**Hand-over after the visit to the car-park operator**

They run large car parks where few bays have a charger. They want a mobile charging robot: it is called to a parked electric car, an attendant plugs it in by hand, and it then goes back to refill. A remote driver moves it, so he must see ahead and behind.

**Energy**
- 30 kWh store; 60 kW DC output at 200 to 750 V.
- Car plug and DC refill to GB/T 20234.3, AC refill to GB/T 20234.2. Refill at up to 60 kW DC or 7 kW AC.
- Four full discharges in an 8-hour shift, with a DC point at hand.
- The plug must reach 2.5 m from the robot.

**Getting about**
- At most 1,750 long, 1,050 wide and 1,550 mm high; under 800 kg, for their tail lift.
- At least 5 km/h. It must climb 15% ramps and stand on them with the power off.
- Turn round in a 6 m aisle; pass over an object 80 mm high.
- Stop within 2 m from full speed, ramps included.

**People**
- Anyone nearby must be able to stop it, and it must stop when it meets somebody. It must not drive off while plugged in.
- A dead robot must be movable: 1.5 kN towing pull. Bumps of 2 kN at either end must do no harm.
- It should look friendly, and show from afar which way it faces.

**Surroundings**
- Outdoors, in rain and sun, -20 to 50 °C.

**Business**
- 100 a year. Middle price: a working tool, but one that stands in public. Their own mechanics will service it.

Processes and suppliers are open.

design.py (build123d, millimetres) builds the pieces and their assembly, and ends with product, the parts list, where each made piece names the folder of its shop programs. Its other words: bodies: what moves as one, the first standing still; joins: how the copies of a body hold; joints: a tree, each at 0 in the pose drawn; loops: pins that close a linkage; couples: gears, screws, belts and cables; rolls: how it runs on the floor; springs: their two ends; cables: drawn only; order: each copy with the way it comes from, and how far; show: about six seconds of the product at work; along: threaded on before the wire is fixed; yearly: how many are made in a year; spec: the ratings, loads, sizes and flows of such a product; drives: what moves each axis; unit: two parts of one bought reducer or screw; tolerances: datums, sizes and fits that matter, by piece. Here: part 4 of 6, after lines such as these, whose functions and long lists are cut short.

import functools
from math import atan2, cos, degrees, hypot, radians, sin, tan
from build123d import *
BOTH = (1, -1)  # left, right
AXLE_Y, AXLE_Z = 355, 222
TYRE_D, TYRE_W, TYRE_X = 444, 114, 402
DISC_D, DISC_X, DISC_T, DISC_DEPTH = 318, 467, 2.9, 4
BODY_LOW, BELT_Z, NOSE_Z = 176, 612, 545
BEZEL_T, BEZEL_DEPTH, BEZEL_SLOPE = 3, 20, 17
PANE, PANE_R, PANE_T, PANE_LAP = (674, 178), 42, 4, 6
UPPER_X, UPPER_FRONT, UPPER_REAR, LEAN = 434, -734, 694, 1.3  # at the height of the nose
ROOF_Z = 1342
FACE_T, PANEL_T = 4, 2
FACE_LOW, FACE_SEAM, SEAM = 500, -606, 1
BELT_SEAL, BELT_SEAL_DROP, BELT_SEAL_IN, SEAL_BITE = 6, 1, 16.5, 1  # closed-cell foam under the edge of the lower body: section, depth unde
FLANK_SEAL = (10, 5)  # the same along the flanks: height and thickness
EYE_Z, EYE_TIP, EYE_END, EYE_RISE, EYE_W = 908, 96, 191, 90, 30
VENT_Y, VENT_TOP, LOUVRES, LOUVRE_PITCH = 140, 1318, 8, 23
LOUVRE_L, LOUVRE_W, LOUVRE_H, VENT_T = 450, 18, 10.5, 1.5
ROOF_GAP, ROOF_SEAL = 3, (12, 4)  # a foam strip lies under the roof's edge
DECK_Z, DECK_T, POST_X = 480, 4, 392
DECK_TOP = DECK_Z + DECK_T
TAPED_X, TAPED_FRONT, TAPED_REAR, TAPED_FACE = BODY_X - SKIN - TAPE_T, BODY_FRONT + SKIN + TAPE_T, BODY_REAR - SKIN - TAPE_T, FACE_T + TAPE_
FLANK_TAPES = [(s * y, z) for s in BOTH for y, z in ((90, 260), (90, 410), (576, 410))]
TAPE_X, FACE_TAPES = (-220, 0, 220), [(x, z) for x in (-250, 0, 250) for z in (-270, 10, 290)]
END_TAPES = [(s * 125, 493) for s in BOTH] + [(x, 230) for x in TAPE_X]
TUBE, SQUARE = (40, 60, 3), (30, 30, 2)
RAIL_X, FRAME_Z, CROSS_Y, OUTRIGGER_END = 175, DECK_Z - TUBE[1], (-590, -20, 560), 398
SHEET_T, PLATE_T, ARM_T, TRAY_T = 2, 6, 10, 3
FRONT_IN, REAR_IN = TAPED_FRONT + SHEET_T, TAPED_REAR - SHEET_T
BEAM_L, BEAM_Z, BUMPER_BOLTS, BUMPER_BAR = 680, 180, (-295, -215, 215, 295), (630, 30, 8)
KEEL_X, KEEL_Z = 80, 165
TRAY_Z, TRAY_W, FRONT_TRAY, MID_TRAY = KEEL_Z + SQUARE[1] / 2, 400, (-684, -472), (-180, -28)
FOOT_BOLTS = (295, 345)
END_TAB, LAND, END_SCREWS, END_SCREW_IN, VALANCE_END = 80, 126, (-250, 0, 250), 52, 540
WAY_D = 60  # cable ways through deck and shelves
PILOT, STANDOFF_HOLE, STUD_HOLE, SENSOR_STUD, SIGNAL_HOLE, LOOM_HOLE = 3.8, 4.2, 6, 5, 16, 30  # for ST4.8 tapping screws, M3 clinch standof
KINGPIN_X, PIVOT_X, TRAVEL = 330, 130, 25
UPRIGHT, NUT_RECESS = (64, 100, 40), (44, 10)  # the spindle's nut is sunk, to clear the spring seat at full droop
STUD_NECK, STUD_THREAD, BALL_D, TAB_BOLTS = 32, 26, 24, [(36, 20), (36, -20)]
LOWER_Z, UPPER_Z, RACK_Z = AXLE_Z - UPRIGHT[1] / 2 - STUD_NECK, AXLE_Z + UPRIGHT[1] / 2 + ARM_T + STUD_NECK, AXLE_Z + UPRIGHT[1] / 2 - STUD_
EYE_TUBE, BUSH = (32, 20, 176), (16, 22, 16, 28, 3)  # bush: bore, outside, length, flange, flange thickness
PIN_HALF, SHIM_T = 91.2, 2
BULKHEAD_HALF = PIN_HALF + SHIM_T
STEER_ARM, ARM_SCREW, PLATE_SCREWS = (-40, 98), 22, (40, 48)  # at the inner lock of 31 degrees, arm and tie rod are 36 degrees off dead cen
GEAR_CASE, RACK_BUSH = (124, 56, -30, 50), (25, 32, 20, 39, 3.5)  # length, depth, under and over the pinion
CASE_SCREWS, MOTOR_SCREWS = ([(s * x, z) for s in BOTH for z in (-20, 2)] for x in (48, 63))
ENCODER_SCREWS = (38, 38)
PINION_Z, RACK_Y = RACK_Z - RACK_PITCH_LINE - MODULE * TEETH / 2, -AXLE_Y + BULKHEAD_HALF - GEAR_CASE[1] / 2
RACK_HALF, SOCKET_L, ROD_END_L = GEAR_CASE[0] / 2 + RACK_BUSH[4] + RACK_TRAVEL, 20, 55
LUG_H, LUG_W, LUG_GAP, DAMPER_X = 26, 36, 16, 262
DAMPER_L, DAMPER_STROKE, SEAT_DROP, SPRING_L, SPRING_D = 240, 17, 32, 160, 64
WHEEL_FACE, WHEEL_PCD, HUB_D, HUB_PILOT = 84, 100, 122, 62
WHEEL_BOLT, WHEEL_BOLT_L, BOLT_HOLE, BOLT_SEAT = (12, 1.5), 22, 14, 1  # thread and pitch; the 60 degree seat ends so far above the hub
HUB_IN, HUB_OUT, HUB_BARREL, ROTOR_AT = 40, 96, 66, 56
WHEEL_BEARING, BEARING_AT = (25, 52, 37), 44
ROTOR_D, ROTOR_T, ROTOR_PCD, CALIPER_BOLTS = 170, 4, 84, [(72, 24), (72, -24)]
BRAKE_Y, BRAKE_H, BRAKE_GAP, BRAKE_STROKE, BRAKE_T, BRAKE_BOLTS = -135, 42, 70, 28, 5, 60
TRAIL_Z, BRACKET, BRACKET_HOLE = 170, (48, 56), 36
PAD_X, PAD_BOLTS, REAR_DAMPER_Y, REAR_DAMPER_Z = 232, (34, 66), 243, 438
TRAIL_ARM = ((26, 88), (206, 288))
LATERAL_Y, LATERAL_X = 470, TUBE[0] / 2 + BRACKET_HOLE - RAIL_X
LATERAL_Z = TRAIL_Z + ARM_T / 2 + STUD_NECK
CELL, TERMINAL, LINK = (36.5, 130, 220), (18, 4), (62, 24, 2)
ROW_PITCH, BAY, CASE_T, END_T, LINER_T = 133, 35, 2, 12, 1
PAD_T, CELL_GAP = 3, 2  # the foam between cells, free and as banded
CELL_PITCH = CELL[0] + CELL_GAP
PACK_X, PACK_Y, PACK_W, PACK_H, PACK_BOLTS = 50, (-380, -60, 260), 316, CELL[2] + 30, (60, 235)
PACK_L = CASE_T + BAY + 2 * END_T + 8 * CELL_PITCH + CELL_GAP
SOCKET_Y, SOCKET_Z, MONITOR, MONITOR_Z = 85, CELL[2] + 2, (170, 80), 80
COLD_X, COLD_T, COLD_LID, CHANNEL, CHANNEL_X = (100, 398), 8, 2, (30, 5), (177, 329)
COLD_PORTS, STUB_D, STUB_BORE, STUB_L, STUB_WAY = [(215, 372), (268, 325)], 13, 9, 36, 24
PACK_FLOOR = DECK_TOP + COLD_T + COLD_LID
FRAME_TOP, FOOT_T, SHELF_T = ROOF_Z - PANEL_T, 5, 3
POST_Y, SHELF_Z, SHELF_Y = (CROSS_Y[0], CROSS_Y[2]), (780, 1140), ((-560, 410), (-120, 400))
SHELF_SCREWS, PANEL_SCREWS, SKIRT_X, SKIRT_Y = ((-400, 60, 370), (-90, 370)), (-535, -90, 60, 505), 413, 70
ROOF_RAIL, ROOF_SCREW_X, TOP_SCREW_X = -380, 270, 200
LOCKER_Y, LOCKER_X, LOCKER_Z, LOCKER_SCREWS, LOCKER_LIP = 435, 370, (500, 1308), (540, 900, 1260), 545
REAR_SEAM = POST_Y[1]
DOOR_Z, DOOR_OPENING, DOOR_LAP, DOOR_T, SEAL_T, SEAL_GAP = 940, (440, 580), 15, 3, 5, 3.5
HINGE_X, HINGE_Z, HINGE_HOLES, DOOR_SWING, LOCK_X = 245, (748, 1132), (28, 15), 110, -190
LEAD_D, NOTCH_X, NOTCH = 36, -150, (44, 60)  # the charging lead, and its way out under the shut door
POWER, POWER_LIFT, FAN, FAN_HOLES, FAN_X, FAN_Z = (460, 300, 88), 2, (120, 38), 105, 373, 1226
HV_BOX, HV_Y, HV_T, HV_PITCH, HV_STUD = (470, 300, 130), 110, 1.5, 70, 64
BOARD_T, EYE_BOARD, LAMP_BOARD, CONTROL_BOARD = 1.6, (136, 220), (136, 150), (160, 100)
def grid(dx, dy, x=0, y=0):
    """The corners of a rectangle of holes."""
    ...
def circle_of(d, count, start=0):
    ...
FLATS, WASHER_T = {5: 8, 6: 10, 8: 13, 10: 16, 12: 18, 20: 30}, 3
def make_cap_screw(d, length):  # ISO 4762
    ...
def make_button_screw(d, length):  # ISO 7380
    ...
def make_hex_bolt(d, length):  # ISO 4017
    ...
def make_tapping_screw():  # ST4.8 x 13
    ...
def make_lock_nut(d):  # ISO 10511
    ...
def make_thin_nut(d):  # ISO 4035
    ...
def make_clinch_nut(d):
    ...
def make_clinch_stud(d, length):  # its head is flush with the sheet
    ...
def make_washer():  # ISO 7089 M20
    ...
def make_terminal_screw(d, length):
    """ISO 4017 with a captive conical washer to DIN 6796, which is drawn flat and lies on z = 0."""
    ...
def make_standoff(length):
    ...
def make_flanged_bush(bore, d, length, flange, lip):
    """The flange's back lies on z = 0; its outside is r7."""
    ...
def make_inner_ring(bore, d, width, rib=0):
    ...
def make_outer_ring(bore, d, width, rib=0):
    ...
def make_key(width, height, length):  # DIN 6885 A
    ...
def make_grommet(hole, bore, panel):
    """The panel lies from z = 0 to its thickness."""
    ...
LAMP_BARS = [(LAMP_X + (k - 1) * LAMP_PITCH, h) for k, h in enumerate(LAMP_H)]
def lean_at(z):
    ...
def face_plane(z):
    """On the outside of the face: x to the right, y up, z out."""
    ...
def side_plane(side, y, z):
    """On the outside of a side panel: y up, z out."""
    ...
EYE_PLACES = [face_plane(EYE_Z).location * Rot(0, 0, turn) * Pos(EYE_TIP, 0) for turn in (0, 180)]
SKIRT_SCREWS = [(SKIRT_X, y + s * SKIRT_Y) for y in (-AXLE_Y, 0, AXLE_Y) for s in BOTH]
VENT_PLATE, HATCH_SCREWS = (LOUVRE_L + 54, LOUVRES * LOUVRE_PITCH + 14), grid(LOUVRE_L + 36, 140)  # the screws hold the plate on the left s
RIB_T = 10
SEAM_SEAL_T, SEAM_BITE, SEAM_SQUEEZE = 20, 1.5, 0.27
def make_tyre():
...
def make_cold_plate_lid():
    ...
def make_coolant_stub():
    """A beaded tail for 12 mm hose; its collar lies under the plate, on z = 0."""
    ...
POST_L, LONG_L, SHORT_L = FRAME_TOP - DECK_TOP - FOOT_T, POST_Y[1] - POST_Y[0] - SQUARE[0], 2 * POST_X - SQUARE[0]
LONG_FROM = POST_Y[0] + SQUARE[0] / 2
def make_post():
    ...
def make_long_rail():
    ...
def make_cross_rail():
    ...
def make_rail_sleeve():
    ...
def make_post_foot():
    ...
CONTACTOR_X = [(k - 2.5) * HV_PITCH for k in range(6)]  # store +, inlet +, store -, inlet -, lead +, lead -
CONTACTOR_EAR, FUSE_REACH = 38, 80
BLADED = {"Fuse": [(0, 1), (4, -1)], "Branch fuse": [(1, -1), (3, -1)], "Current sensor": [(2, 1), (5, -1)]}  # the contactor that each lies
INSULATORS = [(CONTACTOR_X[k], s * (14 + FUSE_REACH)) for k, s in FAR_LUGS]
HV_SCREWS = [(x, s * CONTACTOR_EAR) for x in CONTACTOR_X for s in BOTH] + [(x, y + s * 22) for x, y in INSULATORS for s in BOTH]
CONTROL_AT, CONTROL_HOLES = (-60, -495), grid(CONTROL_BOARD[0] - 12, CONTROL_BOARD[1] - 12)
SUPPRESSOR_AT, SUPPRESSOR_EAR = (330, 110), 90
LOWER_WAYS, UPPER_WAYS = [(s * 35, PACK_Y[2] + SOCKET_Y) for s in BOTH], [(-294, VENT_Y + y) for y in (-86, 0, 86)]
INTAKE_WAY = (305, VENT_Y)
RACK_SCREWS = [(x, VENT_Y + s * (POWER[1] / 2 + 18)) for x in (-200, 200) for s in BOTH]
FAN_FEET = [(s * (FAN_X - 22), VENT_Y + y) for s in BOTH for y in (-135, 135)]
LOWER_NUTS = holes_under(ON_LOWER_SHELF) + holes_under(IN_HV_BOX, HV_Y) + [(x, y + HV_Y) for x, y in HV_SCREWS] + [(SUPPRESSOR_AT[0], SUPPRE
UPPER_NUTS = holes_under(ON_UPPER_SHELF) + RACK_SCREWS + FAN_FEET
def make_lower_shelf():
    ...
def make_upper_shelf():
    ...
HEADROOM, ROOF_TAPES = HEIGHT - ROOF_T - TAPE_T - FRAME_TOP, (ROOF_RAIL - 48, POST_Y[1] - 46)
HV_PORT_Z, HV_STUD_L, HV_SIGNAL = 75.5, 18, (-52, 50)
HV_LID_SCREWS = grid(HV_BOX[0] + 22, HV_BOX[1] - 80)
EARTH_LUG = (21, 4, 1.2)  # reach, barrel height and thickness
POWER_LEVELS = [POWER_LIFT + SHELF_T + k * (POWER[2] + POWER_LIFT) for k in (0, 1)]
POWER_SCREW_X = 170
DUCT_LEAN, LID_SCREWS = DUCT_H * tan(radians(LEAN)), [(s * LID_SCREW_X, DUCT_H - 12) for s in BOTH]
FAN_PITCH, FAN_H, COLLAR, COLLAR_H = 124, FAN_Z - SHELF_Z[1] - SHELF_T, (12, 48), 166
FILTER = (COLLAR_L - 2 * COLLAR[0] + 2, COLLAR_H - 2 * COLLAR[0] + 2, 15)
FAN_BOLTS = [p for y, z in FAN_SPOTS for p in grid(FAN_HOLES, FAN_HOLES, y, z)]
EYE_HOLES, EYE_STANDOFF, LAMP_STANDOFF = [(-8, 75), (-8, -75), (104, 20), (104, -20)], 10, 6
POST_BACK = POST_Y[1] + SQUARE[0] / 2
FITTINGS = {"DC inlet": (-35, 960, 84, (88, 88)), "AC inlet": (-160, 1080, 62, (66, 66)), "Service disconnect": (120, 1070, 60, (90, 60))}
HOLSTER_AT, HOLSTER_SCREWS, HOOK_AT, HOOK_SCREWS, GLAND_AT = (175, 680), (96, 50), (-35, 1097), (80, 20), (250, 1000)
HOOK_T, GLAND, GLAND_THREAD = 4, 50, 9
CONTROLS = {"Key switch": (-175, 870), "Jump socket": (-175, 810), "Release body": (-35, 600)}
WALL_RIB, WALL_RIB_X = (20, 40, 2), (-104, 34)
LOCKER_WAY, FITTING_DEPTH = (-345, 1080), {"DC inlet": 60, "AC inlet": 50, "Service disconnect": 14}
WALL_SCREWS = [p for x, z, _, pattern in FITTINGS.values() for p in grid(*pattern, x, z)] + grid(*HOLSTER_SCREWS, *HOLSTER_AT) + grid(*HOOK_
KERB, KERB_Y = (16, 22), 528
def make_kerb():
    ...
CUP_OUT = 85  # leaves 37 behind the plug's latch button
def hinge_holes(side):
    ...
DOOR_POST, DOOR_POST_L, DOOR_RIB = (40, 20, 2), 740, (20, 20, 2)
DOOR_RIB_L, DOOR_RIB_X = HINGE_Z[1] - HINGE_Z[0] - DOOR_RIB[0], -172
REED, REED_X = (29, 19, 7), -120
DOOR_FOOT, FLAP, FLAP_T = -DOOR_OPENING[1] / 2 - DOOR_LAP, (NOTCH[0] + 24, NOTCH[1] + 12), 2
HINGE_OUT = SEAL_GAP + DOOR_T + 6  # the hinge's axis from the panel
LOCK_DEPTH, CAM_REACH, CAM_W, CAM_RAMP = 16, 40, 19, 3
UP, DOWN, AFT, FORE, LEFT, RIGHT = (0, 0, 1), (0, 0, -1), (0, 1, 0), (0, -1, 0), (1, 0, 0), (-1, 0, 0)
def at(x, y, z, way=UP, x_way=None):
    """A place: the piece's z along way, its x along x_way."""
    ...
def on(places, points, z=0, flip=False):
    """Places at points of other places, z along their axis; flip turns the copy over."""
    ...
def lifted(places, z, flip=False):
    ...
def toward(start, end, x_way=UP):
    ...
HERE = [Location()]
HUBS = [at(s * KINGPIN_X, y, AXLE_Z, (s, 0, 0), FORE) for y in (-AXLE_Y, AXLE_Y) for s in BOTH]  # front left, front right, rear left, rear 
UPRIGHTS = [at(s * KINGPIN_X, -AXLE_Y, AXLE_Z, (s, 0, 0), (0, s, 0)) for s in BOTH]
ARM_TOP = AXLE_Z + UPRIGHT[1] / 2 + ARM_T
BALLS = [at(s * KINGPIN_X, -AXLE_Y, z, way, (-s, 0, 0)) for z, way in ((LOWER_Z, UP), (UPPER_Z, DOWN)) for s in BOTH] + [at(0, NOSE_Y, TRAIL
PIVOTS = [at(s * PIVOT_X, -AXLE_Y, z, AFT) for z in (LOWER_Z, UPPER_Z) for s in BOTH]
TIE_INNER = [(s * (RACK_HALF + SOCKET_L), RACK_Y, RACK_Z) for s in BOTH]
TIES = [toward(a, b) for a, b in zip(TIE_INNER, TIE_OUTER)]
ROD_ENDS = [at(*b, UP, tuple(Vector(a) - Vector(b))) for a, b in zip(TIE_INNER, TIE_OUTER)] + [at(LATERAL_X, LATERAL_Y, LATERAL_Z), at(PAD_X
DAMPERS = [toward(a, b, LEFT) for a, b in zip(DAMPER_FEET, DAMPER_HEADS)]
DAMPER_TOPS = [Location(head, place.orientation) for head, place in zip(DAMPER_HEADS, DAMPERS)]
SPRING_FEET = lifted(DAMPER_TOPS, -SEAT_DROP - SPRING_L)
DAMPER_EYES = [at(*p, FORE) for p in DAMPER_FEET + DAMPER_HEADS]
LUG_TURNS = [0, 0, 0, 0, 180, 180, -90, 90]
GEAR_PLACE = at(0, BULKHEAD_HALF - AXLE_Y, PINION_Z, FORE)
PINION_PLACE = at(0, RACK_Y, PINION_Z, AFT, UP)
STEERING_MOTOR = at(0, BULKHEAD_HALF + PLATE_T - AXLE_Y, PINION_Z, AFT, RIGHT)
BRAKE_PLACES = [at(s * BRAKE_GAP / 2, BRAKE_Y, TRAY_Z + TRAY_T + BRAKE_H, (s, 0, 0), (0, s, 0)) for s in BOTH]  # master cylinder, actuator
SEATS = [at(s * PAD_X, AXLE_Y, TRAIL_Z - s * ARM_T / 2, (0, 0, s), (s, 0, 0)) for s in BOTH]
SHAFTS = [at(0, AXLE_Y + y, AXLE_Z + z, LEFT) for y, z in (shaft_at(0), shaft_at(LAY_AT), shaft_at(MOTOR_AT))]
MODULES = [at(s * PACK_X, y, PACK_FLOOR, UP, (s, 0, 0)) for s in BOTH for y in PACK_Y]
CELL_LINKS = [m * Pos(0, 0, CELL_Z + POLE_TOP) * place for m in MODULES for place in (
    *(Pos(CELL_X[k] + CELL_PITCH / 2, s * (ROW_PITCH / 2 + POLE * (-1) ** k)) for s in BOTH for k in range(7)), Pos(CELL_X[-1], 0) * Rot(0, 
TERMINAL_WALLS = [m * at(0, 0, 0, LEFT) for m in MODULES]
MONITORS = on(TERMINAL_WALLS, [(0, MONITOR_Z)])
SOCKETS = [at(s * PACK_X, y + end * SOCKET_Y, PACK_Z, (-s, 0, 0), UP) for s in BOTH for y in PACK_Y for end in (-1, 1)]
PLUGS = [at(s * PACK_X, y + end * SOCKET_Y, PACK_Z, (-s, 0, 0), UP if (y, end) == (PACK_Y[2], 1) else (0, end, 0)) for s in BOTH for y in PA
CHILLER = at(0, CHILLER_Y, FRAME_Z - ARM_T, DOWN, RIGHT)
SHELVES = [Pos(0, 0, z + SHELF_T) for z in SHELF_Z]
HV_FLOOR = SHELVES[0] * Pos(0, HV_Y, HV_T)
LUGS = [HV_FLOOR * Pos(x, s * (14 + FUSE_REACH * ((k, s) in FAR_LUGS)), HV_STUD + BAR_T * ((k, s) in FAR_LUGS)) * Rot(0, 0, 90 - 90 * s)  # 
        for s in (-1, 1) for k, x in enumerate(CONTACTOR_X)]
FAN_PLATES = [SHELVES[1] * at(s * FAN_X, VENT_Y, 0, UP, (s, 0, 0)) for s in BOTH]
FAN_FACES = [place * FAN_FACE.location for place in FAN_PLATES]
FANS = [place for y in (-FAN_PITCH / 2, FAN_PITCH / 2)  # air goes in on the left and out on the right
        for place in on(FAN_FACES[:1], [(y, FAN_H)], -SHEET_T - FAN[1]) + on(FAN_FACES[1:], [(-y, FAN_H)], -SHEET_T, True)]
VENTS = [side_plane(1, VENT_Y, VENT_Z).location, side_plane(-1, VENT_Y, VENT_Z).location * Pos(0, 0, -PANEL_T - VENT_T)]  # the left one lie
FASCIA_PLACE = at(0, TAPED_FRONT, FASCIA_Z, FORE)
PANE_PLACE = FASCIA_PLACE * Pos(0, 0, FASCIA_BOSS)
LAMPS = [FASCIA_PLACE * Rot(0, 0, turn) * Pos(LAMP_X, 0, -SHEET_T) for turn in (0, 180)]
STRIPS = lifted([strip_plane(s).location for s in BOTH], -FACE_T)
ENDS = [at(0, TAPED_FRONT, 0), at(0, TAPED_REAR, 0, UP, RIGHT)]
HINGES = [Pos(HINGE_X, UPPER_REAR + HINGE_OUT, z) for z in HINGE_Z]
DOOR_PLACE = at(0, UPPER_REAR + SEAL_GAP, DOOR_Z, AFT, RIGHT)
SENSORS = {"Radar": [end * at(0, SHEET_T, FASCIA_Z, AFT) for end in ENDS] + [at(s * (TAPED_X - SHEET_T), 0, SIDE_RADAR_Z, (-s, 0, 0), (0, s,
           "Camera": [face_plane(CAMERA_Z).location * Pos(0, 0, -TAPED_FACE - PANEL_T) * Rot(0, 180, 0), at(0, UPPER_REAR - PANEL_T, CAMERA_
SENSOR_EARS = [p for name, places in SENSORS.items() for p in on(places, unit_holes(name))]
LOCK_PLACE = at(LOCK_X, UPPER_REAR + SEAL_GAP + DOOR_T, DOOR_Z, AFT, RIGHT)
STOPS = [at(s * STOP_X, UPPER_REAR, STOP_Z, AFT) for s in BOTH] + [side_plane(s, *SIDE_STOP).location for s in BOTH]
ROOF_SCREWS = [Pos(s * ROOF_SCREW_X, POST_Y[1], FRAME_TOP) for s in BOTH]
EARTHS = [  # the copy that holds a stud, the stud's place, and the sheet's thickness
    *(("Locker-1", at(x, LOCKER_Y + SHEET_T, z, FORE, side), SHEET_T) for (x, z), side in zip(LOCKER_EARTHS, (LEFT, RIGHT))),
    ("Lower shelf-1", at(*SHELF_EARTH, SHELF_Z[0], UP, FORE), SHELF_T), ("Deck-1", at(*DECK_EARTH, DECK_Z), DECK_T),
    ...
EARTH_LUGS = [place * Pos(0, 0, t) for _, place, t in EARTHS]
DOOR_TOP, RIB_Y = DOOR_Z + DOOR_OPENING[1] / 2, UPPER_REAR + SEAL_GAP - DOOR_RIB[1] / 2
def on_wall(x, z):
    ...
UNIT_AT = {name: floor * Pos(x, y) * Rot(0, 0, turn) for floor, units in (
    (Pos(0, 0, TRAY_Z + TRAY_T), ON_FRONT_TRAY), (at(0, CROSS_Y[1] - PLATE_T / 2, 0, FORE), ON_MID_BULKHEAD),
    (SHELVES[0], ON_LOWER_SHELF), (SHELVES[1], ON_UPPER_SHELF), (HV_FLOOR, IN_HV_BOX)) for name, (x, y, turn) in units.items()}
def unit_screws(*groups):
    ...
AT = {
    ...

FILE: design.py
    "Ball bracket": [at(0, CROSS_Y[1] + PLATE_T / 2, TRAIL_Z + STUD_NECK, UP, AFT), Pos(-RAIL_IN, LATERAL_Y, LATERAL_Z + STUD_NECK)],
    "Damper lug": [eye * Rot(0, 0, turn) * Pos(0, 0, z) for eye, turn in zip(DAMPER_EYES, LUG_TURNS) for z in (LUG_GAP / 2, -LUG_GAP / 2 - PLATE_T)],
    "Tow eye": [at(s * 230 + ARM_T / 2, REAR_IN - TUBE[0] / 2, BEAM_Z - TUBE[1] / 2, RIGHT) for s in BOTH],
    "Chiller pad": [Pos(s * unit_holes("Chiller")[0][0], CHILLER_Y, FRAME_Z - ARM_T) for s in BOTH],
    "Front tray": [Pos(0, 0, TRAY_Z)],
    "Mid tray": [Pos(0, 0, TRAY_Z)],
    "Tray screw": [Pos(s * KEEL_X, y, TRAY_Z + TRAY_T) for y in TRAY_SCREWS for s in BOTH],
    "Tray nut": on([Pos(0, 0, TRAY_Z)], holes_under(ON_FRONT_TRAY) + BRAKE_FEET, 0, True),
    "Deck": [Pos(0, 0, DECK_Z)],
    "Deck nut": on([Pos(0, 0, DECK_Z)], pack_bolts(), 0, True),
    "Deck grommet": [Pos(x, y, DECK_Z) for x, y in DECK_WAYS],
    "Aisle grommet": [Pos(*AISLE_WAY, DECK_Z)],
    "Kerb": [Pos(0, KERB_Y, DECK_TOP)],
    "Housing stud": [at(x, y, DECK_TOP, DOWN) for x, y in WHEEL_STUDS],
    "Housing nut": [at(x, y, DECK_Z - SHEET_T, DOWN) for x, y in WHEEL_STUDS],
    "Wheel housing": [at(0, y, 0, UP, (s, 0, 0)) for y in (-AXLE_Y, AXLE_Y) for s in BOTH],
    "Sill": [at(0, 0, 0, UP, (s, 0, 0)) for s in BOTH],
    # front suspension
    "Lower wishbone": lifted(BALLS[:2], -ARM_T / 2),
    "Upper wishbone": lifted(BALLS[2:4], -ARM_T / 2),
    "Wishbone eye": PIVOTS,
    "Wishbone bush": [p * Rot(turn, 0, 0) * Pos(0, 0, EYE_TUBE[2] / 2) for p in PIVOTS for turn in (0, 180)],
    "Pivot pin": PIVOTS,
    "Pivot shim": [p * Rot(turn, 0, 0) * Pos(0, 0, PIN_HALF) for p in PIVOTS for turn in (0, 180)],
    "Pivot bolt, thread lock": [p * Rot(turn, 0, 0) * Pos(0, 0, BULKHEAD_HALF + PLATE_T) for p in PIVOTS for turn in (0, 180)],
    "Ball joint housing": BALLS,
    "Ball joint stud, thread lock": BALLS,
    "Ball joint bolt": on(BALLS, TAB_BOLTS, ARM_T / 2),
    "Ball joint nut": on(BALLS, TAB_BOLTS, -ARM_T / 2 - 8, True),
    "Upright": UPRIGHTS,
    "Steering arm": [at(s * KINGPIN_X, -AXLE_Y, ARM_TOP - ARM_T * (s > 0), (0, 0, s), (s, 0, 0)) for s in BOTH],
    "Steering arm screw, thread lock": [Pos(s * KINGPIN_X, side * ARM_SCREW - AXLE_Y, ARM_TOP) for s in BOTH for side in BOTH],
    "Caliper plate": lifted(HUBS[:2], UPRIGHT[2] / 2),
    "Caliper plate screw, thread lock": on(HUBS[:2], grid(*PLATE_SCREWS), CALIPER_AT),
    "Spindle": HUBS[:2],
    "Spindle washer": lifted(HUBS[:2], NUT_FLOOR, True),
    "Spindle nut": lifted(HUBS[:2], NUT_FLOOR - WASHER_T, True),
    "Damper tube": DAMPERS,
    "Damper rod": DAMPER_TOPS,
    "Damper buffer": lifted(DAMPER_TOPS, -SEAT_DROP - BUFFER_L),
    "Damper ball": DAMPER_EYES,
    "Front spring": SPRING_FEET[:2],
    "Rear spring": SPRING_FEET[2:],
    "Spring seat": SPRING_FEET,
    "Damper bolt": lifted(DAMPER_EYES, LUG_GAP / 2 + PLATE_T),
    "Damper nut": lifted(DAMPER_EYES, -LUG_GAP / 2 - PLATE_T, True),
    # hubs, brakes and wheels
    "Front hub": HUBS[:2],
    "Drive hub": HUBS[2:],
    "Wheel bearing inner ring": lifted(HUBS[:2], BEARING_AT),
    "Wheel bearing outer ring": lifted(HUBS[:2], BEARING_AT),
    "Circlip": lifted(HUBS[:2], NUT_AT),
    "Hub washer": lifted(HUBS, NUT_AT),
    "Hub nut": lifted(HUBS, NUT_AT + WASHER_T),
    "Hub cap": HUBS,
    "Brake disc": lifted(HUBS, ROTOR_AT),
    "Brake disc screw, thread lock": on(HUBS, circle_of(ROTOR_PCD, 4, 45), ROTOR_AT, True),
    "Caliper": HUBS,
    "Caliper screw, thread lock": on(HUBS, CALIPER_BOLTS, CALIPER_AT - PLATE_T, True),
    "Rim": lifted(HUBS, TYRE_X - KINGPIN_X),
    "Tyre": lifted(HUBS, TYRE_X - KINGPIN_X),
    "Wheel bolt, thread lock": on(HUBS, circle_of(WHEEL_PCD, 4), WHEEL_FACE + BOLT_SEAT),
    "Wheel disc": lifted(HUBS, DISC_X - KINGPIN_X),
    "Centre washer": lifted(HUBS, CAP_TOP + DISC_T),
    "Centre screw, nylon patch": lifted(HUBS, CAP_TOP + DISC_T + SHEET_T),
    "Brake bracket": [Pos(0, BRAKE_Y, TRAY_Z + TRAY_T)],
    "Brake bracket screw, thread lock": [Pos(x, y, TRAY_Z + TRAY_T + BRAKE_T) for x, y in BRAKE_FEET],
    "Master cylinder": BRAKE_PLACES[:1],
    "Master piston": BRAKE_PLACES[:1],
    "Brake actuator": BRAKE_PLACES[1:],
    "Actuator rod": BRAKE_PLACES[1:],
    "Brake unit screw, thread lock": on(BRAKE_PLACES, [(s * BRAKE_BOLTS / 2, 0) for s in BOTH], 8),
    "Brake unit nut": on(BRAKE_PLACES, [(s * BRAKE_BOLTS / 2, 0) for s in BOTH], -BRAKE_T, True),
    # steering
    "Rack housing": [GEAR_PLACE],
    "Rack bush": [at(s * GEAR_CASE[0] / 2, RACK_Y, RACK_Z, (s, 0, 0)) for s in BOTH],
    "Rack bellows": [at(s * (GEAR_CASE[0] / 2 - SPIGOT_L), RACK_Y, RACK_Z, (s, 0, 0)) for s in BOTH],
    "Rack": [at(0, RACK_Y, RACK_Z, LEFT, DOWN)],
    "Pinion": [PINION_PLACE],
    "Pinion bearing inner ring": [PINION_PLACE * Rot(turn, 0, 0) * Pos(0, 0, PINION_SHOULDER) for turn in (0, 180)],
    "Pinion bearing outer ring": [PINION_PLACE * Rot(turn, 0, 0) * Pos(0, 0, PINION_SHOULDER) for turn in (0, 180)],
    "Pinion key": [PINION_PLACE * at(KEY_FLOOR, 0, KEY_AT, LEFT)],
    "Steering encoder": [GEAR_PLACE * Pos(0, 0, GEAR_CASE[1])],
    "Encoder rotor": [PINION_PLACE * Rot(180, 0, 0) * Pos(0, 0, GEAR_CASE[1] / 2)],
    "Encoder screw, thread lock": on([GEAR_PLACE], grid(*ENCODER_SCREWS), GEAR_CASE[1] + 4),
    "Steering motor": [STEERING_MOTOR],
    "Worm wheel": [PINION_PLACE * Pos(0, 0, GEAR_CASE[1] / 2 + PLATE_T)],
    "Rack housing screw, thread lock": on([STEERING_MOTOR], CASE_SCREWS),
    "Steering motor screw, thread lock": on([STEERING_MOTOR], MOTOR_SCREWS, MOTOR_FLANGE_T),
    "Tie rod socket, thread lock": [at(*p, (s, 0, 0)) for p, s in zip(TIE_INNER, BOTH)],
    "Tie rod": TIES,
    "Rod end housing": ROD_ENDS,
    "Rod end stud": ROD_ENDS,
    "Rod end jam nut": [p * at(ROD_END_L, 0, 0, LEFT) for p in ROD_ENDS],
    "Ball stud nut": lifted(ROD_ENDS + BALLS[4:], STUD_NECK + ARM_T),
    # rear axle
    "Nose plate": lifted(BALLS[4:], -ARM_T / 2),
    "Trailing arm": [toward(*((s * x, y, TRAIL_Z + ARM_T / 2 + TRAIL_TUBE[0] / 2) for x, y in TRAIL_ARM)) for s in BOTH],
    "Axle seat": SEATS,
    "Axle bolt, thread lock": [at(x, y, TRAIL_Z - ARM_T / 2, DOWN) for s in BOTH for x, y in grid(*PAD_BOLTS, s * PAD_X, AXLE_Y)],
    "Lateral rod": [at((PAD_X + LATERAL_X) / 2, LATERAL_Y, LATERAL_Z, LEFT)],
    "Axle housing": [Pos(0, AXLE_Y, AXLE_Z)],
    "Left half shaft": HUBS[2:3],
    "Right half shaft": HUBS[3:],
    "Drive key": [p * at(8.5, 0, 60, LEFT) for p in HUBS[2:]],
    "Differential": SHAFTS[:1],
    "Lay shaft": SHAFTS[1:2],
    "Drive motor rotor": SHAFTS[2:],
    "Drive motor stator": SHAFTS[2:],
    "Parking brake": SHAFTS[2:],
    # battery
    "Left cold plate": [Pos(0, 0, DECK_TOP)],
    "Right cold plate": [Pos(0, 0, DECK_TOP)],
    "Cold plate lid": [Pos(0, 0, DECK_TOP + COLD_T), at(0, 0, PACK_FLOOR, DOWN, RIGHT)],
    "Coolant stub": [Pos(s * x, y, DECK_TOP) for s in BOTH for x, y in COLD_PORTS],
    "Chiller": [CHILLER],
    "Chiller screw, thread lock": on([CHILLER], unit_holes("Chiller"), EAR_T),
    "Module base": MODULES,
    "Floor liner": lifted(MODULES, CASE_T),
    "End plate": [m * place for m in MODULES for place in (at(STACK_FROM + END_T, 0, 0, RIGHT, FORE), at(PACK_L - END_T, 0, 0, LEFT))],
    "Cell separator": [m * at(CELL_X[0] + (k - 0.5) * CELL_PITCH - PAD_T / 2, 0, CELL_Z + CELL[2] / 2, LEFT) for m in MODULES for k in range(len(CELL_X) + 1)],
    "Cell": on(MODULES, [(x, s * ROW_PITCH / 2) for s in BOTH for x in CELL_X], CELL_Z),
    "Module band": [m * Pos(0, 0, z) for m in MODULES for z in BAND_Z],
    "Base screw, thread lock": on(MODULES, END_SCREWS_AT, 0, True),
    "Module brace": on(TERMINAL_WALLS, BRACES, CASE_T),
    "Brace screw, thread lock": on(TERMINAL_WALLS, BRACES, 0, True),
    "Cell link": CELL_LINKS,
    "Link screw": on(CELL_LINKS, LINK_HOLES, LINK[2]),
    "Terminal bar": [m * Pos(0, 0, CELL_Z + POLE_TOP) * place for m in MODULES for place in (Location(), at(0, 0, BAR_T, DOWN))],
    "Bar screw": on(MODULES, [(CELL_X[0], s * CELL_PITCH / 2) for s in BOTH], CELL_Z + POLE_TOP + BAR_T),
    "Blade screw": on(MODULES, [(BLADE_AT, s * SOCKET_Y) for s in BOTH], CELL_Z + POLE_TOP + BAR_T),
    "Cover liner": lifted(MODULES, PACK_H - CASE_T - COVER_LINER),
    "Cell pad": on(MODULES, [(0, s * ROW_PITCH / 2 + side * (CELL_PAD[0] / 2 + 9)) for s in BOTH for side in BOTH], PACK_H - CASE_T - COVER_LINER - CELL_PAD[1]),
    "Monitor standoff": on(MONITORS, MONITOR_HOLES),
    "Cell monitor board": lifted(MONITORS, LAMP_STANDOFF),
    "Monitor screw, nylon patch": on(MONITORS, MONITOR_HOLES, LAMP_STANDOFF + BOARD_T),
    "Power socket": SOCKETS,
    "Socket nut": lifted(SOCKETS, -CASE_T, True),
    "Power plug": PLUGS,
    "Module grommet": on(TERMINAL_WALLS, [(0, SOCKET_Z)]),
    "Module cover": MODULES,
    "Cover screw, nylon patch": on(MODULES, END_SCREWS_AT, PACK_H),
    "Module bolt, thread lock": on(MODULES, PACK_HOLES, 2 * CASE_T),
    "String fuse": [Pos(0, STRING_FUSE_Y, DECK_TOP)],
    "String fuse nut": on([Pos(0, 0, DECK_Z)], STRING_SCREWS, 0, True),
    "String fuse screw, nylon patch": on([Pos(0, 0, DECK_TOP)], STRING_SCREWS, EAR_T),
    # upper frame
    "Post foot": [at(0, y, DECK_TOP, UP, (s, 0, 0)) for y in POST_Y for s in BOTH],
    "Post": [Pos(s * POST_X, y, DECK_TOP + FOOT_T) for y in POST_Y for s in BOTH],
    "Long rail": [at(s * POST_X, LONG_FROM, z - SQUARE[1] / 2, AFT, RIGHT) for z in (*SHELF_Z, FRAME_TOP) for s in BOTH],
    "Cross rail": [at(-SHORT_L / 2, y, FRAME_TOP - SQUARE[1] / 2, LEFT) for y in (*POST_Y, ROOF_RAIL)],
    "Rail sleeve": lifted(ROOF_SCREWS, -SQUARE[1]),
    "Frame bolt": [Pos(s * x, y, DECK_TOP + FOOT_T) for y in POST_Y for s in BOTH for x in FOOT_BOLTS],
    "Frame nut": [at(s * x, y, FRAME_Z, DOWN) for y in POST_Y for s in BOTH for x in FOOT_BOLTS],
    "Lower shelf": [Pos(0, 0, SHELF_Z[0])],
    "Upper shelf": [Pos(0, 0, SHELF_Z[1])],
    "Lower shelf nut": on([Pos(0, 0, SHELF_Z[0])], LOWER_NUTS, 0, True),
    "Upper shelf nut": on([Pos(0, 0, SHELF_Z[1])], UPPER_NUTS, 0, True),
    "Shelf grommet": [Pos(x, y, z) for z, ways in zip(SHELF_Z, (LOWER_WAYS, UPPER_WAYS)) for x, y in ways],
    "Intake grommet": [Pos(*INTAKE_WAY, SHELF_Z[1])],
    "Shelf screw": [p for level in (0, 1) for p in on([SHELVES[level]], [(s * POST_X, y) for y in SHELF_SCREWS[level] for s in BOTH])],
    # electrics
    **{name: [place] for name, place in UNIT_AT.items()},
    "Bay screw, nylon patch": unit_screws(ON_FRONT_TRAY, ON_MID_BULKHEAD),
    "Lower shelf screw, nylon patch": unit_screws(ON_LOWER_SHELF, IN_HV_BOX) + on([HV_FLOOR], HV_SCREWS, EAR_T) + on([SHELVES[0] * Pos(*SUPPRESSOR_AT)], [(0, s * SUPPRESSOR_EAR) for s in BOTH], EAR_T),
    "Upper shelf screw, nylon patch": unit_screws(ON_UPPER_SHELF) + on(SHELVES[1:], RACK_SCREWS + FAN_FEET, SHEET_T),
    "HV box": [HV_FLOOR * Pos(0, 0, -HV_T)],
    "HV lid": [HV_FLOOR * Pos(0, 0, HV_BOX[2] - HV_T)],
    "HV lid screw": on([HV_FLOOR], HV_LID_SCREWS, HV_BOX[2]),
    "HV grommet": [HV_FLOOR * at(x, s * HV_BOX[1] / 2, HV_PORT_Z - HV_T, (0, -s, 0)) for s in (-1, 1) for x in CONTACTOR_X],
    "Signal grommet": [HV_FLOOR * at(-HV_BOX[0] / 2, HV_SIGNAL[0], HV_SIGNAL[1] - HV_T, LEFT)],
    "Contactor": on([HV_FLOOR], [(x, 0) for x in CONTACTOR_X]),
    "Insulator": on([HV_FLOOR], INSULATORS),
    **{name: [HV_FLOOR * Pos(CONTACTOR_X[k], 0, HV_STUD) * Rot(0, 0, 90 - 90 * s) * Pos(0, 14 + FUSE_REACH / 2) for k, s in studs] for name, studs in BLADED.items()},
    "Busbar": on([HV_FLOOR], [(CONTACTOR_X[k] + HV_PITCH / 2, -14) for k in (0, 2)], HV_STUD + BAR_T),
    "Cable lug": LUGS,
    "Terminal nut": on([HV_FLOOR], [(x, -14) for x in CONTACTOR_X[:4]] + INSULATORS, HV_STUD + 2 * BAR_T) + on([HV_FLOOR], [(x, -14) for x in CONTACTOR_X[4:]] + [(x, 14) for x in CONTACTOR_X], HV_STUD + BAR_T),
    "Fire suppressor": [SHELVES[0] * Pos(*SUPPRESSOR_AT)],
    "Controller standoff": on([SHELVES[0] * Pos(*CONTROL_AT)], CONTROL_HOLES, -SHELF_T),
    "Body controller board": [SHELVES[0] * Pos(*CONTROL_AT, EYE_STANDOFF - SHELF_T)],
    "Controller screw, nylon patch": on([SHELVES[0] * Pos(*CONTROL_AT)], CONTROL_HOLES, EYE_STANDOFF - SHELF_T + BOARD_T),
    "Power module": [at(0, VENT_Y, SHELF_Z[1] + z, UP, RIGHT) for z in POWER_LEVELS],
    "Duct wall": [SHELVES[1] * at(0, VENT_Y + s * POWER[1] / 2, 0, UP, (s, 0, 0)) for s in BOTH],
    "Power module screw, thread lock": [at(x, VENT_Y + s * (POWER[1] / 2 + SHEET_T), SHELF_Z[1] + z + POWER[2] / 2, (0, s, 0)) for s in BOTH for z in POWER_LEVELS for x in (-POWER_SCREW_X, POWER_SCREW_X)],
    "Duct lid": [SHELVES[1] * Pos(0, VENT_Y)],
    "Duct lid screw": [SHELVES[1] * at(x, VENT_Y + s * (POWER[1] / 2 + 2 * SHEET_T), z, (0, s, 0)) for s in BOTH for x, z in LID_SCREWS],
    "Fan plate": FAN_PLATES,
    "Fan frame": FANS,
    "Fan rotor": FANS,
    "Fan nut": on(FAN_FACES, FAN_BOLTS),
    "Fan screw, nylon patch": on(FAN_FACES, FAN_BOLTS, -SHEET_T - FAN[1], True),
    "Duct collar": on(FAN_FACES, [(0, FAN_H)]),
    "Earth stud": [place for _, place, _ in EARTHS],
    "Earth lug": EARTH_LUGS,
    "Earth nut": lifted(EARTH_LUGS, EARTH_LUG[2]),
    **SENSORS,
    "Sensor stud": lifted(SENSOR_EARS, -SHEET_T),
    "Sensor nut": lifted(SENSOR_EARS, EAR_T),
    # locker and door
    "Locker": HERE,
    "Wall rib": [Pos(x, LOCKER_Y + SHEET_T + WALL_RIB[1] / 2, LOCKER_Z[0] + 5) for x in WALL_RIB_X],
    "Locker grommet": lifted([on_wall(*LOCKER_WAY)], -SHEET_T),
    "Locker screw": [at(s * POST_X, POST_BACK + SHEET_T, z, AFT) for s in BOTH for z in LOCKER_SCREWS],
    **{name: [on_wall(x, z)] for name, (x, z, *_) in (FITTINGS | CONTROLS).items()},
    **{f"{name} cap": [on_wall(*FITTINGS[name][:2])] for name in ("DC inlet", "AC inlet")},
    "Release handle": [on_wall(*CONTROLS["Release body"])],
    "Control nut": lifted([on_wall(*p) for p in CONTROLS.values()], -SHEET_T, True),
    "Holster": [on_wall(*HOLSTER_AT)],
    "Cable hook": [on_wall(*HOOK_AT)],
    "Fitting screw": lifted([on_wall(*p) for p in WALL_SCREWS], HOOK_T),
    "Charging plug": [on_wall(*HOLSTER_AT) * Pos(0, -25, CUP_OUT)],
    "Cable gland": [on_wall(*GLAND_AT)],
    "Gland nut": lifted([on_wall(*GLAND_AT)], -SHEET_T, True),
    "Rear panel": HERE,
    "Door post": [Pos(s * (HINGE_X + HINGE_HOLES[0]), UPPER_REAR - PANEL_T - DOOR_POST[1] / 2, DOOR_Z - DOOR_POST_L / 2) for s in BOTH],
    "Door switch": [at(REED_X, UPPER_REAR - PANEL_T, DOOR_TOP + 12, FORE)],
    "Door magnet": [at(REED_X, UPPER_REAR + SEAL_GAP, DOOR_TOP - 13, FORE)],

    "Door stiffener": [at(DOOR_RIB_X, RIB_Y, z, LEFT) for z in HINGE_Z] + [Pos(DOOR_RIB_X + DOOR_RIB[0] / 2, RIB_Y, DOOR_Z - DOOR_RIB_L / 2)],
    "Stop button body": STOPS,
    "Stop button head": STOPS,
    "Stop button nut": lifted(STOPS, -PANEL_T, True),
    "Door": [DOOR_PLACE],
    "Door seal": lifted([DOOR_PLACE], -SEAL_T),
    "Lead flap": on([DOOR_PLACE], [(-NOTCH_X, DOOR_FOOT)], -FLAP_T),
    "Sill trim": [Pos(NOTCH_X, UPPER_REAR - PANEL_T / 2, DOOR_Z - DOOR_OPENING[1] / 2)],
    "Fixed leaf": HINGES,
    "Moving leaf": HINGES,
    "Hinge nut": [at(x, UPPER_REAR + SEAL_GAP, z, FORE) for x, z in hinge_holes(-1.5)],
    "Hinge clinch nut": [at(x, UPPER_REAR - PANEL_T, z, FORE) for x, z in hinge_holes(1)],
    "Hinge screw, nylon patch": [at(x, UPPER_REAR + HINGE_OUT, z, AFT) for x, z in hinge_holes(1)],
    "Lock barrel": [LOCK_PLACE],
    "Lock plug": [LOCK_PLACE],
    "Lock cam": [LOCK_PLACE],
    "Lock screw, thread lock": lifted([LOCK_PLACE], -LOCK_DEPTH - 2, True),
    "Lock nut": lifted([LOCK_PLACE], -DOOR_T, True),
    # outside
    "Front valance": HERE,
    "Rear valance": HERE,
    "End nut": [Pos(x, y, DECK_TOP + SHEET_T + PANEL_T) for y in END_ROWS for x in END_SCREWS],
    "End screw, thread lock": [at(x, y, DECK_Z, DOWN) for y in END_ROWS for x in END_SCREWS],
    "Bumper": ENDS,
    "Bumper bar": [end * at(0, 0, BEAM_Z, FORE) for end in ENDS],
    "Contact strip": [end * at(0, -BUMPER_BAR[2], BEAM_Z, FORE) for end in ENDS],
    "Bumper bolt, thread lock": [end * at(x, SHEET_T + TUBE[0], BEAM_Z, AFT) for end in ENDS for x in BUMPER_BOLTS],
    "Lamp grommet": on([FASCIA_PLACE], [(s * LAMP_WAY, 0) for s in BOTH], -SHEET_T),
    "Lamp standoff": on(LAMPS, LAMP_HOLES),
    "Lamp board": lifted(LAMPS, LAMP_STANDOFF),
    "Lamp screw, nylon patch": on(LAMPS, LAMP_HOLES, LAMP_STANDOFF + BOARD_T),
    "Fascia bezel": lifted([PANE_PLACE], PANE_T + BEZEL_T - BEZEL_DEPTH),
    "Fascia boss": on([PANE_PLACE], FASCIA_SCREWS, 0, True),
    "Fascia screw, nylon patch": on([FASCIA_PLACE], FASCIA_SCREWS, -SHEET_T, True),
    "Fascia window": [PANE_PLACE],
    **{f"{size} lamp lens": on([PANE_PLACE], [(s * x, 0) for s in BOTH]) for size, (x, _) in zip(("Short", "Middle", "Long"), LAMP_BARS)},
    "Face panel": HERE,
    "Face rib": [at(0, POST_Y[0] - SQUARE[0] / 2 - RIB_T * (s < 0), 0, (0, -s, 0), (s, 0, 0)) for s in BOTH],
    "Seam seal": [at(0, y - SEAM_SEAL_T * (s < 0), 0, (0, -s, 0), (s, 0, 0)) for y in (FACE_SEAM + SEAM + SEAM_SEAL_T, REAR_SEAM + SEAM_SEAL_T / 2) for s in BOTH],
    "Face carrier": HERE,
    "Eye lens": lifted(EYE_PLACES, -FACE_T),
    "Eye standoff": on(EYE_PLACES, EYE_HOLES, -TAPED_FACE, True),
    "Eye board": lifted(EYE_PLACES, -TAPED_FACE - EYE_STANDOFF - BOARD_T),
    "Eye screw, nylon patch": on(EYE_PLACES, EYE_HOLES, -TAPED_FACE - EYE_STANDOFF - BOARD_T, True),
    "Strip lens": STRIPS,
    "Light bar": STRIPS,
    "Left side panel": HERE,
    "Right side panel": HERE,
    "Louvre plate": VENTS,
    "Air filter": [side_plane(1, VENT_Y, FAN_Z + 1).location * Pos(0, 0, -FILTER[2])],
    "Hatch nut": on(VENTS[:1], HATCH_SCREWS, -PANEL_T, True),
    "Hatch screw, nylon patch": on(VENTS[:1], HATCH_SCREWS, VENT_T),
    "Skirt nut": [Pos(s * x, y, DECK_TOP + PANEL_T) for s in BOTH for x, y in SKIRT_SCREWS],
    "Skirt screw, thread lock": [at(s * x, y, DECK_Z - SHEET_T, DOWN) for s in BOTH for x, y in SKIRT_SCREWS],
    "Top screw": [Pos(x, y, ROOF_Z) for x, y in [(s * POST_X, y) for s in BOTH for y in PANEL_SCREWS] + [(s * TOP_SCREW_X, POST_Y[0]) for s in BOTH]],
    "Roof cap": HERE,
    "Roof seal": [Pos(0, 0, ROOF_Z + ROOF_GAP - ROOF_SEAL[1])],
    "Roof hook": [Pos(0, ROOF_RAIL, FRAME_TOP)],
    "Roof bracket": [Pos(0, POST_Y[1], FRAME_TOP)],
    "Roof nut": lifted(ROOF_SCREWS, PANEL_T + SHEET_T),
    "Roof screw, nylon patch": lifted(ROOF_SCREWS, -SQUARE[1], True),
    "Flank tape": [at(s * TAPED_X, y, z, (s, 0, 0)) for s in BOTH for y, z in FLANK_TAPES],
    "End tape": [end * at(x, 0, z, FORE, UP) for end in ENDS for x, z in END_TAPES],
    "Face tape": on([face_plane(EYE_Z).location], FACE_TAPES, -TAPED_FACE),
    "Roof tape": [at(x, y, FRAME_TOP + HEADROOM, UP, AFT) for y in ROOF_TAPES for x in TAPE_X],
    "Nose panel": HERE,
    "Tail panel": HERE,
    "Left flank panel": HERE,
    "Right flank panel": HERE,
    "Nose seal": [Pos(0, 0, NOSE_Z - BELT_SEAL_DROP - BELT_SEAL)],
    "Tail seal": [Pos(0, 0, BELT_Z - BELT_SEAL_DROP - BELT_SEAL)],
    "Flank seal": [at(s * (UPPER_X - lean_at(0) - SEAL_BITE) - FLANK_SEAL[1] * (s < 0), 0, 0, (1, 0, s * tan(radians(LEAN)))) for s in BOTH],
}


def placed(name, piece):
    return [place * piece for place in AT[name]]


if __name__ == "__main__":
    assembly = Compound(children=[
        *placed("Rail", make_rail()),  # Rail
        *placed("Cross member", make_cross_member()),  # Cross member
        *placed("Outrigger", make_outrigger()),  # Outrigger
        *placed("Hanger", make_hanger()),  # Hanger
        *placed("Bumper beam", make_bumper_beam()),  # Bumper beam
        *placed("Outrigger sleeve", make_outrigger_sleeve()),  # Outrigger sleeve
        *placed("Beam sleeve", make_beam_sleeve()),  # Beam sleeve
        *placed("Keel", make_keel()),  # Keel
        *placed("Front bulkhead", make_front_bulkhead()),  # Front bulkhead
        *placed("Edge trim", make_edge_trim()),  # Edge trim
        *placed("Mid bulkhead", make_mid_bulkhead()),  # Mid bulkhead
        *placed("Bulkhead grommet", make_grommet(WAY_D, WAY_D - 6, PLATE_T)),  # Bulkhead grommet
        *placed("Ball bracket", make_ball_bracket()),  # Ball bracket
        *placed("Damper lug", make_damper_lug()),  # Damper lug
        *placed("Tow eye", make_tow_eye()),  # Tow eye
        *placed("Chiller pad", make_chiller_pad()),  # Chiller pad
        *placed("Front tray", make_front_tray()),  # Front tray
        *placed("Mid tray", make_mid_tray()),  # Mid tray
        *placed("Tray screw", make_tapping_screw()),  # Tray screw
        *placed("Tray nut", make_clinch_nut(5)),  # Tray nut
        *placed("Deck", make_deck()),  # Deck
        *placed("Deck nut", make_clinch_nut(8)),  # Deck nut
        *placed("Deck grommet", make_grommet(WAY_D, WAY_D - 6, DECK_T)),  # Deck grommet
        *placed("Aisle grommet", make_grommet(LOOM_HOLE, 24, DECK_T)),  # Aisle grommet
        *placed("Kerb", make_kerb()),  # Kerb
        *placed("Housing stud", make_clinch_stud(6, 16)),  # Housing stud
        *placed("Housing nut", make_lock_nut(6)),  # Housing nut
        *placed("Wheel housing", make_wheel_housing()),  # Wheel housing
        *placed("Sill", make_sill()),  # Sill
        *placed("Lower wishbone", make_lower_wishbone()),  # Lower wishbone
        *placed("Upper wishbone", make_upper_wishbone()),  # Upper wishbone
        *placed("Wishbone eye", make_wishbone_eye()),  # Wishbone eye
        *placed("Wishbone bush", make_flanged_bush(*BUSH)),  # Wishbone bush
        *placed("Pivot pin", make_pivot_pin()),  # Pivot pin
        *placed("Pivot shim", make_pivot_shim()),  # Pivot shim
        *placed("Pivot bolt, thread lock", make_hex_bolt(10, 25)),  # Pivot bolt, thread lock
        *placed("Ball joint housing", make_ball_joint_housing()),  # Ball joint housing
        *placed("Ball joint stud, thread lock", make_ball_stud()),  # Ball joint stud, thread lock
        *placed("Ball joint bolt", make_hex_bolt(8, 30)),  # Ball joint bolt
        *placed("Ball joint nut", make_lock_nut(8)),  # Ball joint nut
        *placed("Upright", make_upright()),  # Upright
        *placed("Steering arm", make_steering_arm()),  # Steering arm
        *placed("Steering arm screw, thread lock", make_cap_screw(8, 20)),  # Steering arm screw, thread lock
        *placed("Caliper plate", make_caliper_plate()),  # Caliper plate
        *placed("Caliper plate screw, thread lock", make_cap_screw(8, 20)),  # Caliper plate screw, thread lock
        *placed("Spindle", make_spindle()),  # Spindle
        *placed("Spindle washer", make_washer()),  # Spindle washer
        *placed("Spindle nut", make_lock_nut(20)),  # Spindle nut
        *placed("Damper tube", make_damper_tube()),  # Damper tube
        *placed("Damper rod", make_damper_rod()),  # Damper rod
        *placed("Damper buffer", make_damper_buffer()),  # Damper buffer
        *placed("Damper ball", make_damper_ball()),  # Damper ball
        *placed("Front spring", make_front_spring()),  # Front spring
        *placed("Rear spring", make_rear_spring()),  # Rear spring
        *placed("Spring seat", make_spring_seat()),  # Spring seat
        *placed("Damper bolt", make_hex_bolt(10, 40)),  # Damper bolt
        *placed("Damper nut", make_lock_nut(10)),  # Damper nut
        *placed("Front hub", make_front_hub()),  # Front hub
        *placed("Drive hub", make_drive_hub()),  # Drive hub
        *placed("Wheel bearing inner ring", make_inner_ring(*WHEEL_BEARING, rib=2)),  # Wheel bearing inner ring
        *placed("Wheel bearing outer ring", make_outer_ring(*WHEEL_BEARING, rib=2)),  # Wheel bearing outer ring
        *placed("Circlip", make_circlip()),  # Circlip
        *placed("Hub washer", make_washer()),  # Hub washer
        *placed("Hub nut", make_lock_nut(20)),  # Hub nut
        *placed("Hub cap", make_hub_cap()),  # Hub cap
        *placed("Brake disc", make_brake_disc()),  # Brake disc
        *placed("Brake disc screw, thread lock", make_button_screw(6, 16)),  # Brake disc screw, thread lock
        *placed("Caliper", make_caliper()),  # Caliper
        *placed("Caliper screw, thread lock", make_cap_screw(8, 20)),  # Caliper screw, thread lock
        *placed("Rim", make_rim()),  # Rim
        *placed("Tyre", make_tyre()),  # Tyre
        *placed("Wheel bolt, thread lock", make_wheel_bolt()),  # Wheel bolt, thread lock
        *placed("Wheel disc", make_wheel_disc()),  # Wheel disc
        *placed("Centre washer", make_centre_washer()),  # Centre washer
        *placed("Centre screw, nylon patch", make_button_screw(6, 16)),  # Centre screw, nylon patch
        *placed("Brake bracket", make_brake_bracket()),  # Brake bracket
        *placed("Brake bracket screw, thread lock", make_cap_screw(5, 12)),  # Brake bracket screw, thread lock
        *placed("Master cylinder", make_master_cylinder()),  # Master cylinder
        *placed("Master piston", make_master_piston()),  # Master piston
        *placed("Brake actuator", make_brake_actuator()),  # Brake actuator
        *placed("Actuator rod", make_actuator_rod()),  # Actuator rod
        *placed("Brake unit screw, thread lock", make_cap_screw(8, 20)),  # Brake unit screw, thread lock
        *placed("Brake unit nut", make_clinch_nut(8)),  # Brake unit nut
        *placed("Rack housing", make_rack_housing()),  # Rack housing
        *placed("Rack bush", make_flanged_bush(*RACK_BUSH)),  # Rack bush
        *placed("Rack bellows", make_rack_bellows()),  # Rack bellows
        *placed("Rack", make_rack()),  # Rack
        *placed("Pinion", make_pinion()),  # Pinion
        *placed("Pinion bearing inner ring", make_inner_ring(*CASE_BEARING, rib=1)),  # Pinion bearing inner ring
        *placed("Pinion bearing outer ring", make_outer_ring(*CASE_BEARING, rib=1)),  # Pinion bearing outer ring
        *placed("Pinion key", make_key(*PINION_KEY)),  # Pinion key
        *placed("Steering encoder", make_encoder_body()),  # Steering encoder
        *placed("Encoder rotor", make_encoder_rotor()),  # Encoder rotor
        *placed("Encoder screw, thread lock", make_cap_screw(4, 10)),  # Encoder screw, thread lock
        *placed("Steering motor", make_steering_motor()),  # Steering motor
        *placed("Worm wheel", make_worm_wheel()),  # Worm wheel
        *placed("Rack housing screw, thread lock", make_cap_screw(6, 16)),  # Rack housing screw, thread lock
        *placed("Steering motor screw, thread lock", make_cap_screw(6, 16)),  # Steering motor screw, thread lock
        *placed("Tie rod socket, thread lock", make_tie_rod_socket()),  # Tie rod socket, thread lock
        *placed("Tie rod", make_tie_rod()),  # Tie rod
        *placed("Rod end housing", make_rod_end_housing()),  # Rod end housing
        *placed("Rod end stud", make_ball_stud()),  # Rod end stud
        *placed("Rod end jam nut", make_thin_nut(12)),  # Rod end jam nut
        *placed("Ball stud nut", make_lock_nut(12)),  # Ball stud nut
        *placed("Nose plate", make_nose_plate()),  # Nose plate
        *placed("Trailing arm", make_trailing_arm()),  # Trailing arm
        *placed("Axle seat", make_axle_seat()),  # Axle seat
        *placed("Axle bolt, thread lock", make_hex_bolt(10, 25)),  # Axle bolt, thread lock
        *placed("Lateral rod", make_lateral_rod()),  # Lateral rod
        *placed("Axle housing", make_axle_housing()),  # Axle housing
        *placed("Left half shaft", make_left_half_shaft()),  # Left half shaft
        *placed("Right half shaft", make_right_half_shaft()),  # Right half shaft
        *placed("Drive key", make_key(*DRIVE_KEY)),  # Drive key
        *placed("Differential", make_differential()),  # Differential
        *placed("Lay shaft", make_lay_shaft()),  # Lay shaft
        *placed("Drive motor rotor", make_motor_rotor()),  # Drive motor rotor
        *placed("Drive motor stator", make_motor_stator()),  # Drive motor stator
        *placed("Parking brake", make_parking_brake()),  # Parking brake
        *placed("Left cold plate", make_left_cold_plate()),  # Left cold plate
        *placed("Right cold plate", make_right_cold_plate()),  # Right cold plate
        *placed("Cold plate lid", make_cold_plate_lid()),  # Cold plate lid
        *placed("Coolant stub", make_coolant_stub()),  # Coolant stub
        *placed("Chiller", make_unit("Chiller")),  # Chiller
        *placed("Chiller screw, thread lock", make_cap_screw(5, 12)),  # Chiller screw, thread lock
        *placed("Module base", make_module_base()),  # Module base
        *placed("Floor liner", make_floor_liner()),  # Floor liner
        *placed("End plate", make_end_plate()),  # End plate
        *placed("Module band", make_module_band()),  # Module band
        *placed("Base screw, thread lock", make_button_screw(6, 12)),  # Base screw, thread lock
        *placed("Module brace", make_module_brace()),  # Module brace
        *placed("Brace screw, thread lock", make_cap_screw(6, 45)),  # Brace screw, thread lock
        *placed("Cell separator", make_cell_separator()),  # Cell separator
        *placed("Cell", make_cell()),  # Cell
        *placed("Cell link", make_cell_link()),  # Cell link
        *placed("Link screw", make_terminal_screw(6, 10)),  # Link screw
        *placed("Terminal bar", make_terminal_bar()),  # Terminal bar
        *placed("Bar screw", make_terminal_screw(6, 12)),  # Bar screw
        *placed("Blade screw", make_terminal_screw(8, 14)),  # Blade screw
        *placed("Cover liner", make_cover_liner()),  # Cover liner
        *placed("Cell pad", make_cell_pad()),  # Cell pad
        *placed("Monitor standoff", make_standoff(LAMP_STANDOFF)),  # Monitor standoff
        *placed("Cell monitor board", make_monitor_board()),  # Cell monitor board
        *placed("Monitor screw, nylon patch", make_button_screw(3, 6)),  # Monitor screw, nylon patch
        *placed("Power socket", make_power_socket()),  # Power socket
        *placed("Socket nut", make_panel_nut(SOCKET_D, 30, 5)),  # Socket nut
        *placed("Power plug", make_power_plug()),  # Power plug
        *placed("Module grommet", make_grommet(SIGNAL_HOLE, 10, CASE_T)),  # Module grommet
        *placed("Module cover", make_module_cover()),  # Module cover
        *placed("Cover screw, nylon patch", make_button_screw(6, 12)),  # Cover screw, nylon patch
        *placed("Module bolt, thread lock", make_hex_bolt(8, 25)),  # Module bolt, thread lock
        *placed("String fuse", make_string_fuse()),  # String fuse
        *placed("String fuse nut", make_clinch_nut(5)),  # String fuse nut
        *placed("String fuse screw, nylon patch", make_cap_screw(5, 10)),  # String fuse screw, nylon patch
        *placed("Post foot", make_post_foot()),  # Post foot
        *placed("Post", make_post()),  # Post
        *placed("Long rail", make_long_rail()),  # Long rail
        *placed("Cross rail", make_cross_rail()),  # Cross rail
        *placed("Rail sleeve", make_rail_sleeve()),  # Rail sleeve
        *placed("Frame bolt", make_hex_bolt(10, 90)),  # Frame bolt
        *placed("Frame nut", make_lock_nut(10)),  # Frame nut
        *placed("Lower shelf", make_lower_shelf()),  # Lower shelf
        *placed("Upper shelf", make_upper_shelf()),  # Upper shelf
        *placed("Lower shelf nut", make_clinch_nut(5)),  # Lower shelf nut
        *placed("Upper shelf nut", make_clinch_nut(5)),  # Upper shelf nut
        *placed("Shelf grommet", make_grommet(WAY_D, WAY_D - 6, SHELF_T)),  # Shelf grommet
        *placed("Intake grommet", make_grommet(LOOM_HOLE, 24, SHELF_T)),  # Intake grommet
        *placed("Shelf screw", make_tapping_screw()),  # Shelf screw
        *placed("Drive battery", make_unit("Drive battery")),  # Drive battery
        *placed("Control battery", make_unit("Control battery")),  # Control battery
        *placed("Motor controller", make_unit("Motor controller")),  # Motor controller
        *placed("Servo driver", make_unit("Servo driver")),  # Servo driver
        *placed("AC charger", make_ac_charger()),  # AC charger
        *placed("Drive converter", make_unit("Drive converter")),  # Drive converter
        *placed("Control converter", make_unit("Control converter")),  # Control converter
        *placed("Battery master", make_unit("Battery master")),  # Battery master
        *placed("Charge controller", make_unit("Charge controller")),  # Charge controller
        *placed("Safety relay", make_unit("Safety relay")),  # Safety relay
        *placed("Fuse box", make_unit("Fuse box")),  # Fuse box
        *placed("Fan hub", make_unit("Fan hub")),  # Fan hub
        *placed("Radio", make_unit("Radio")),  # Radio
        *placed("Smoke detector", make_unit("Smoke detector")),  # Smoke detector
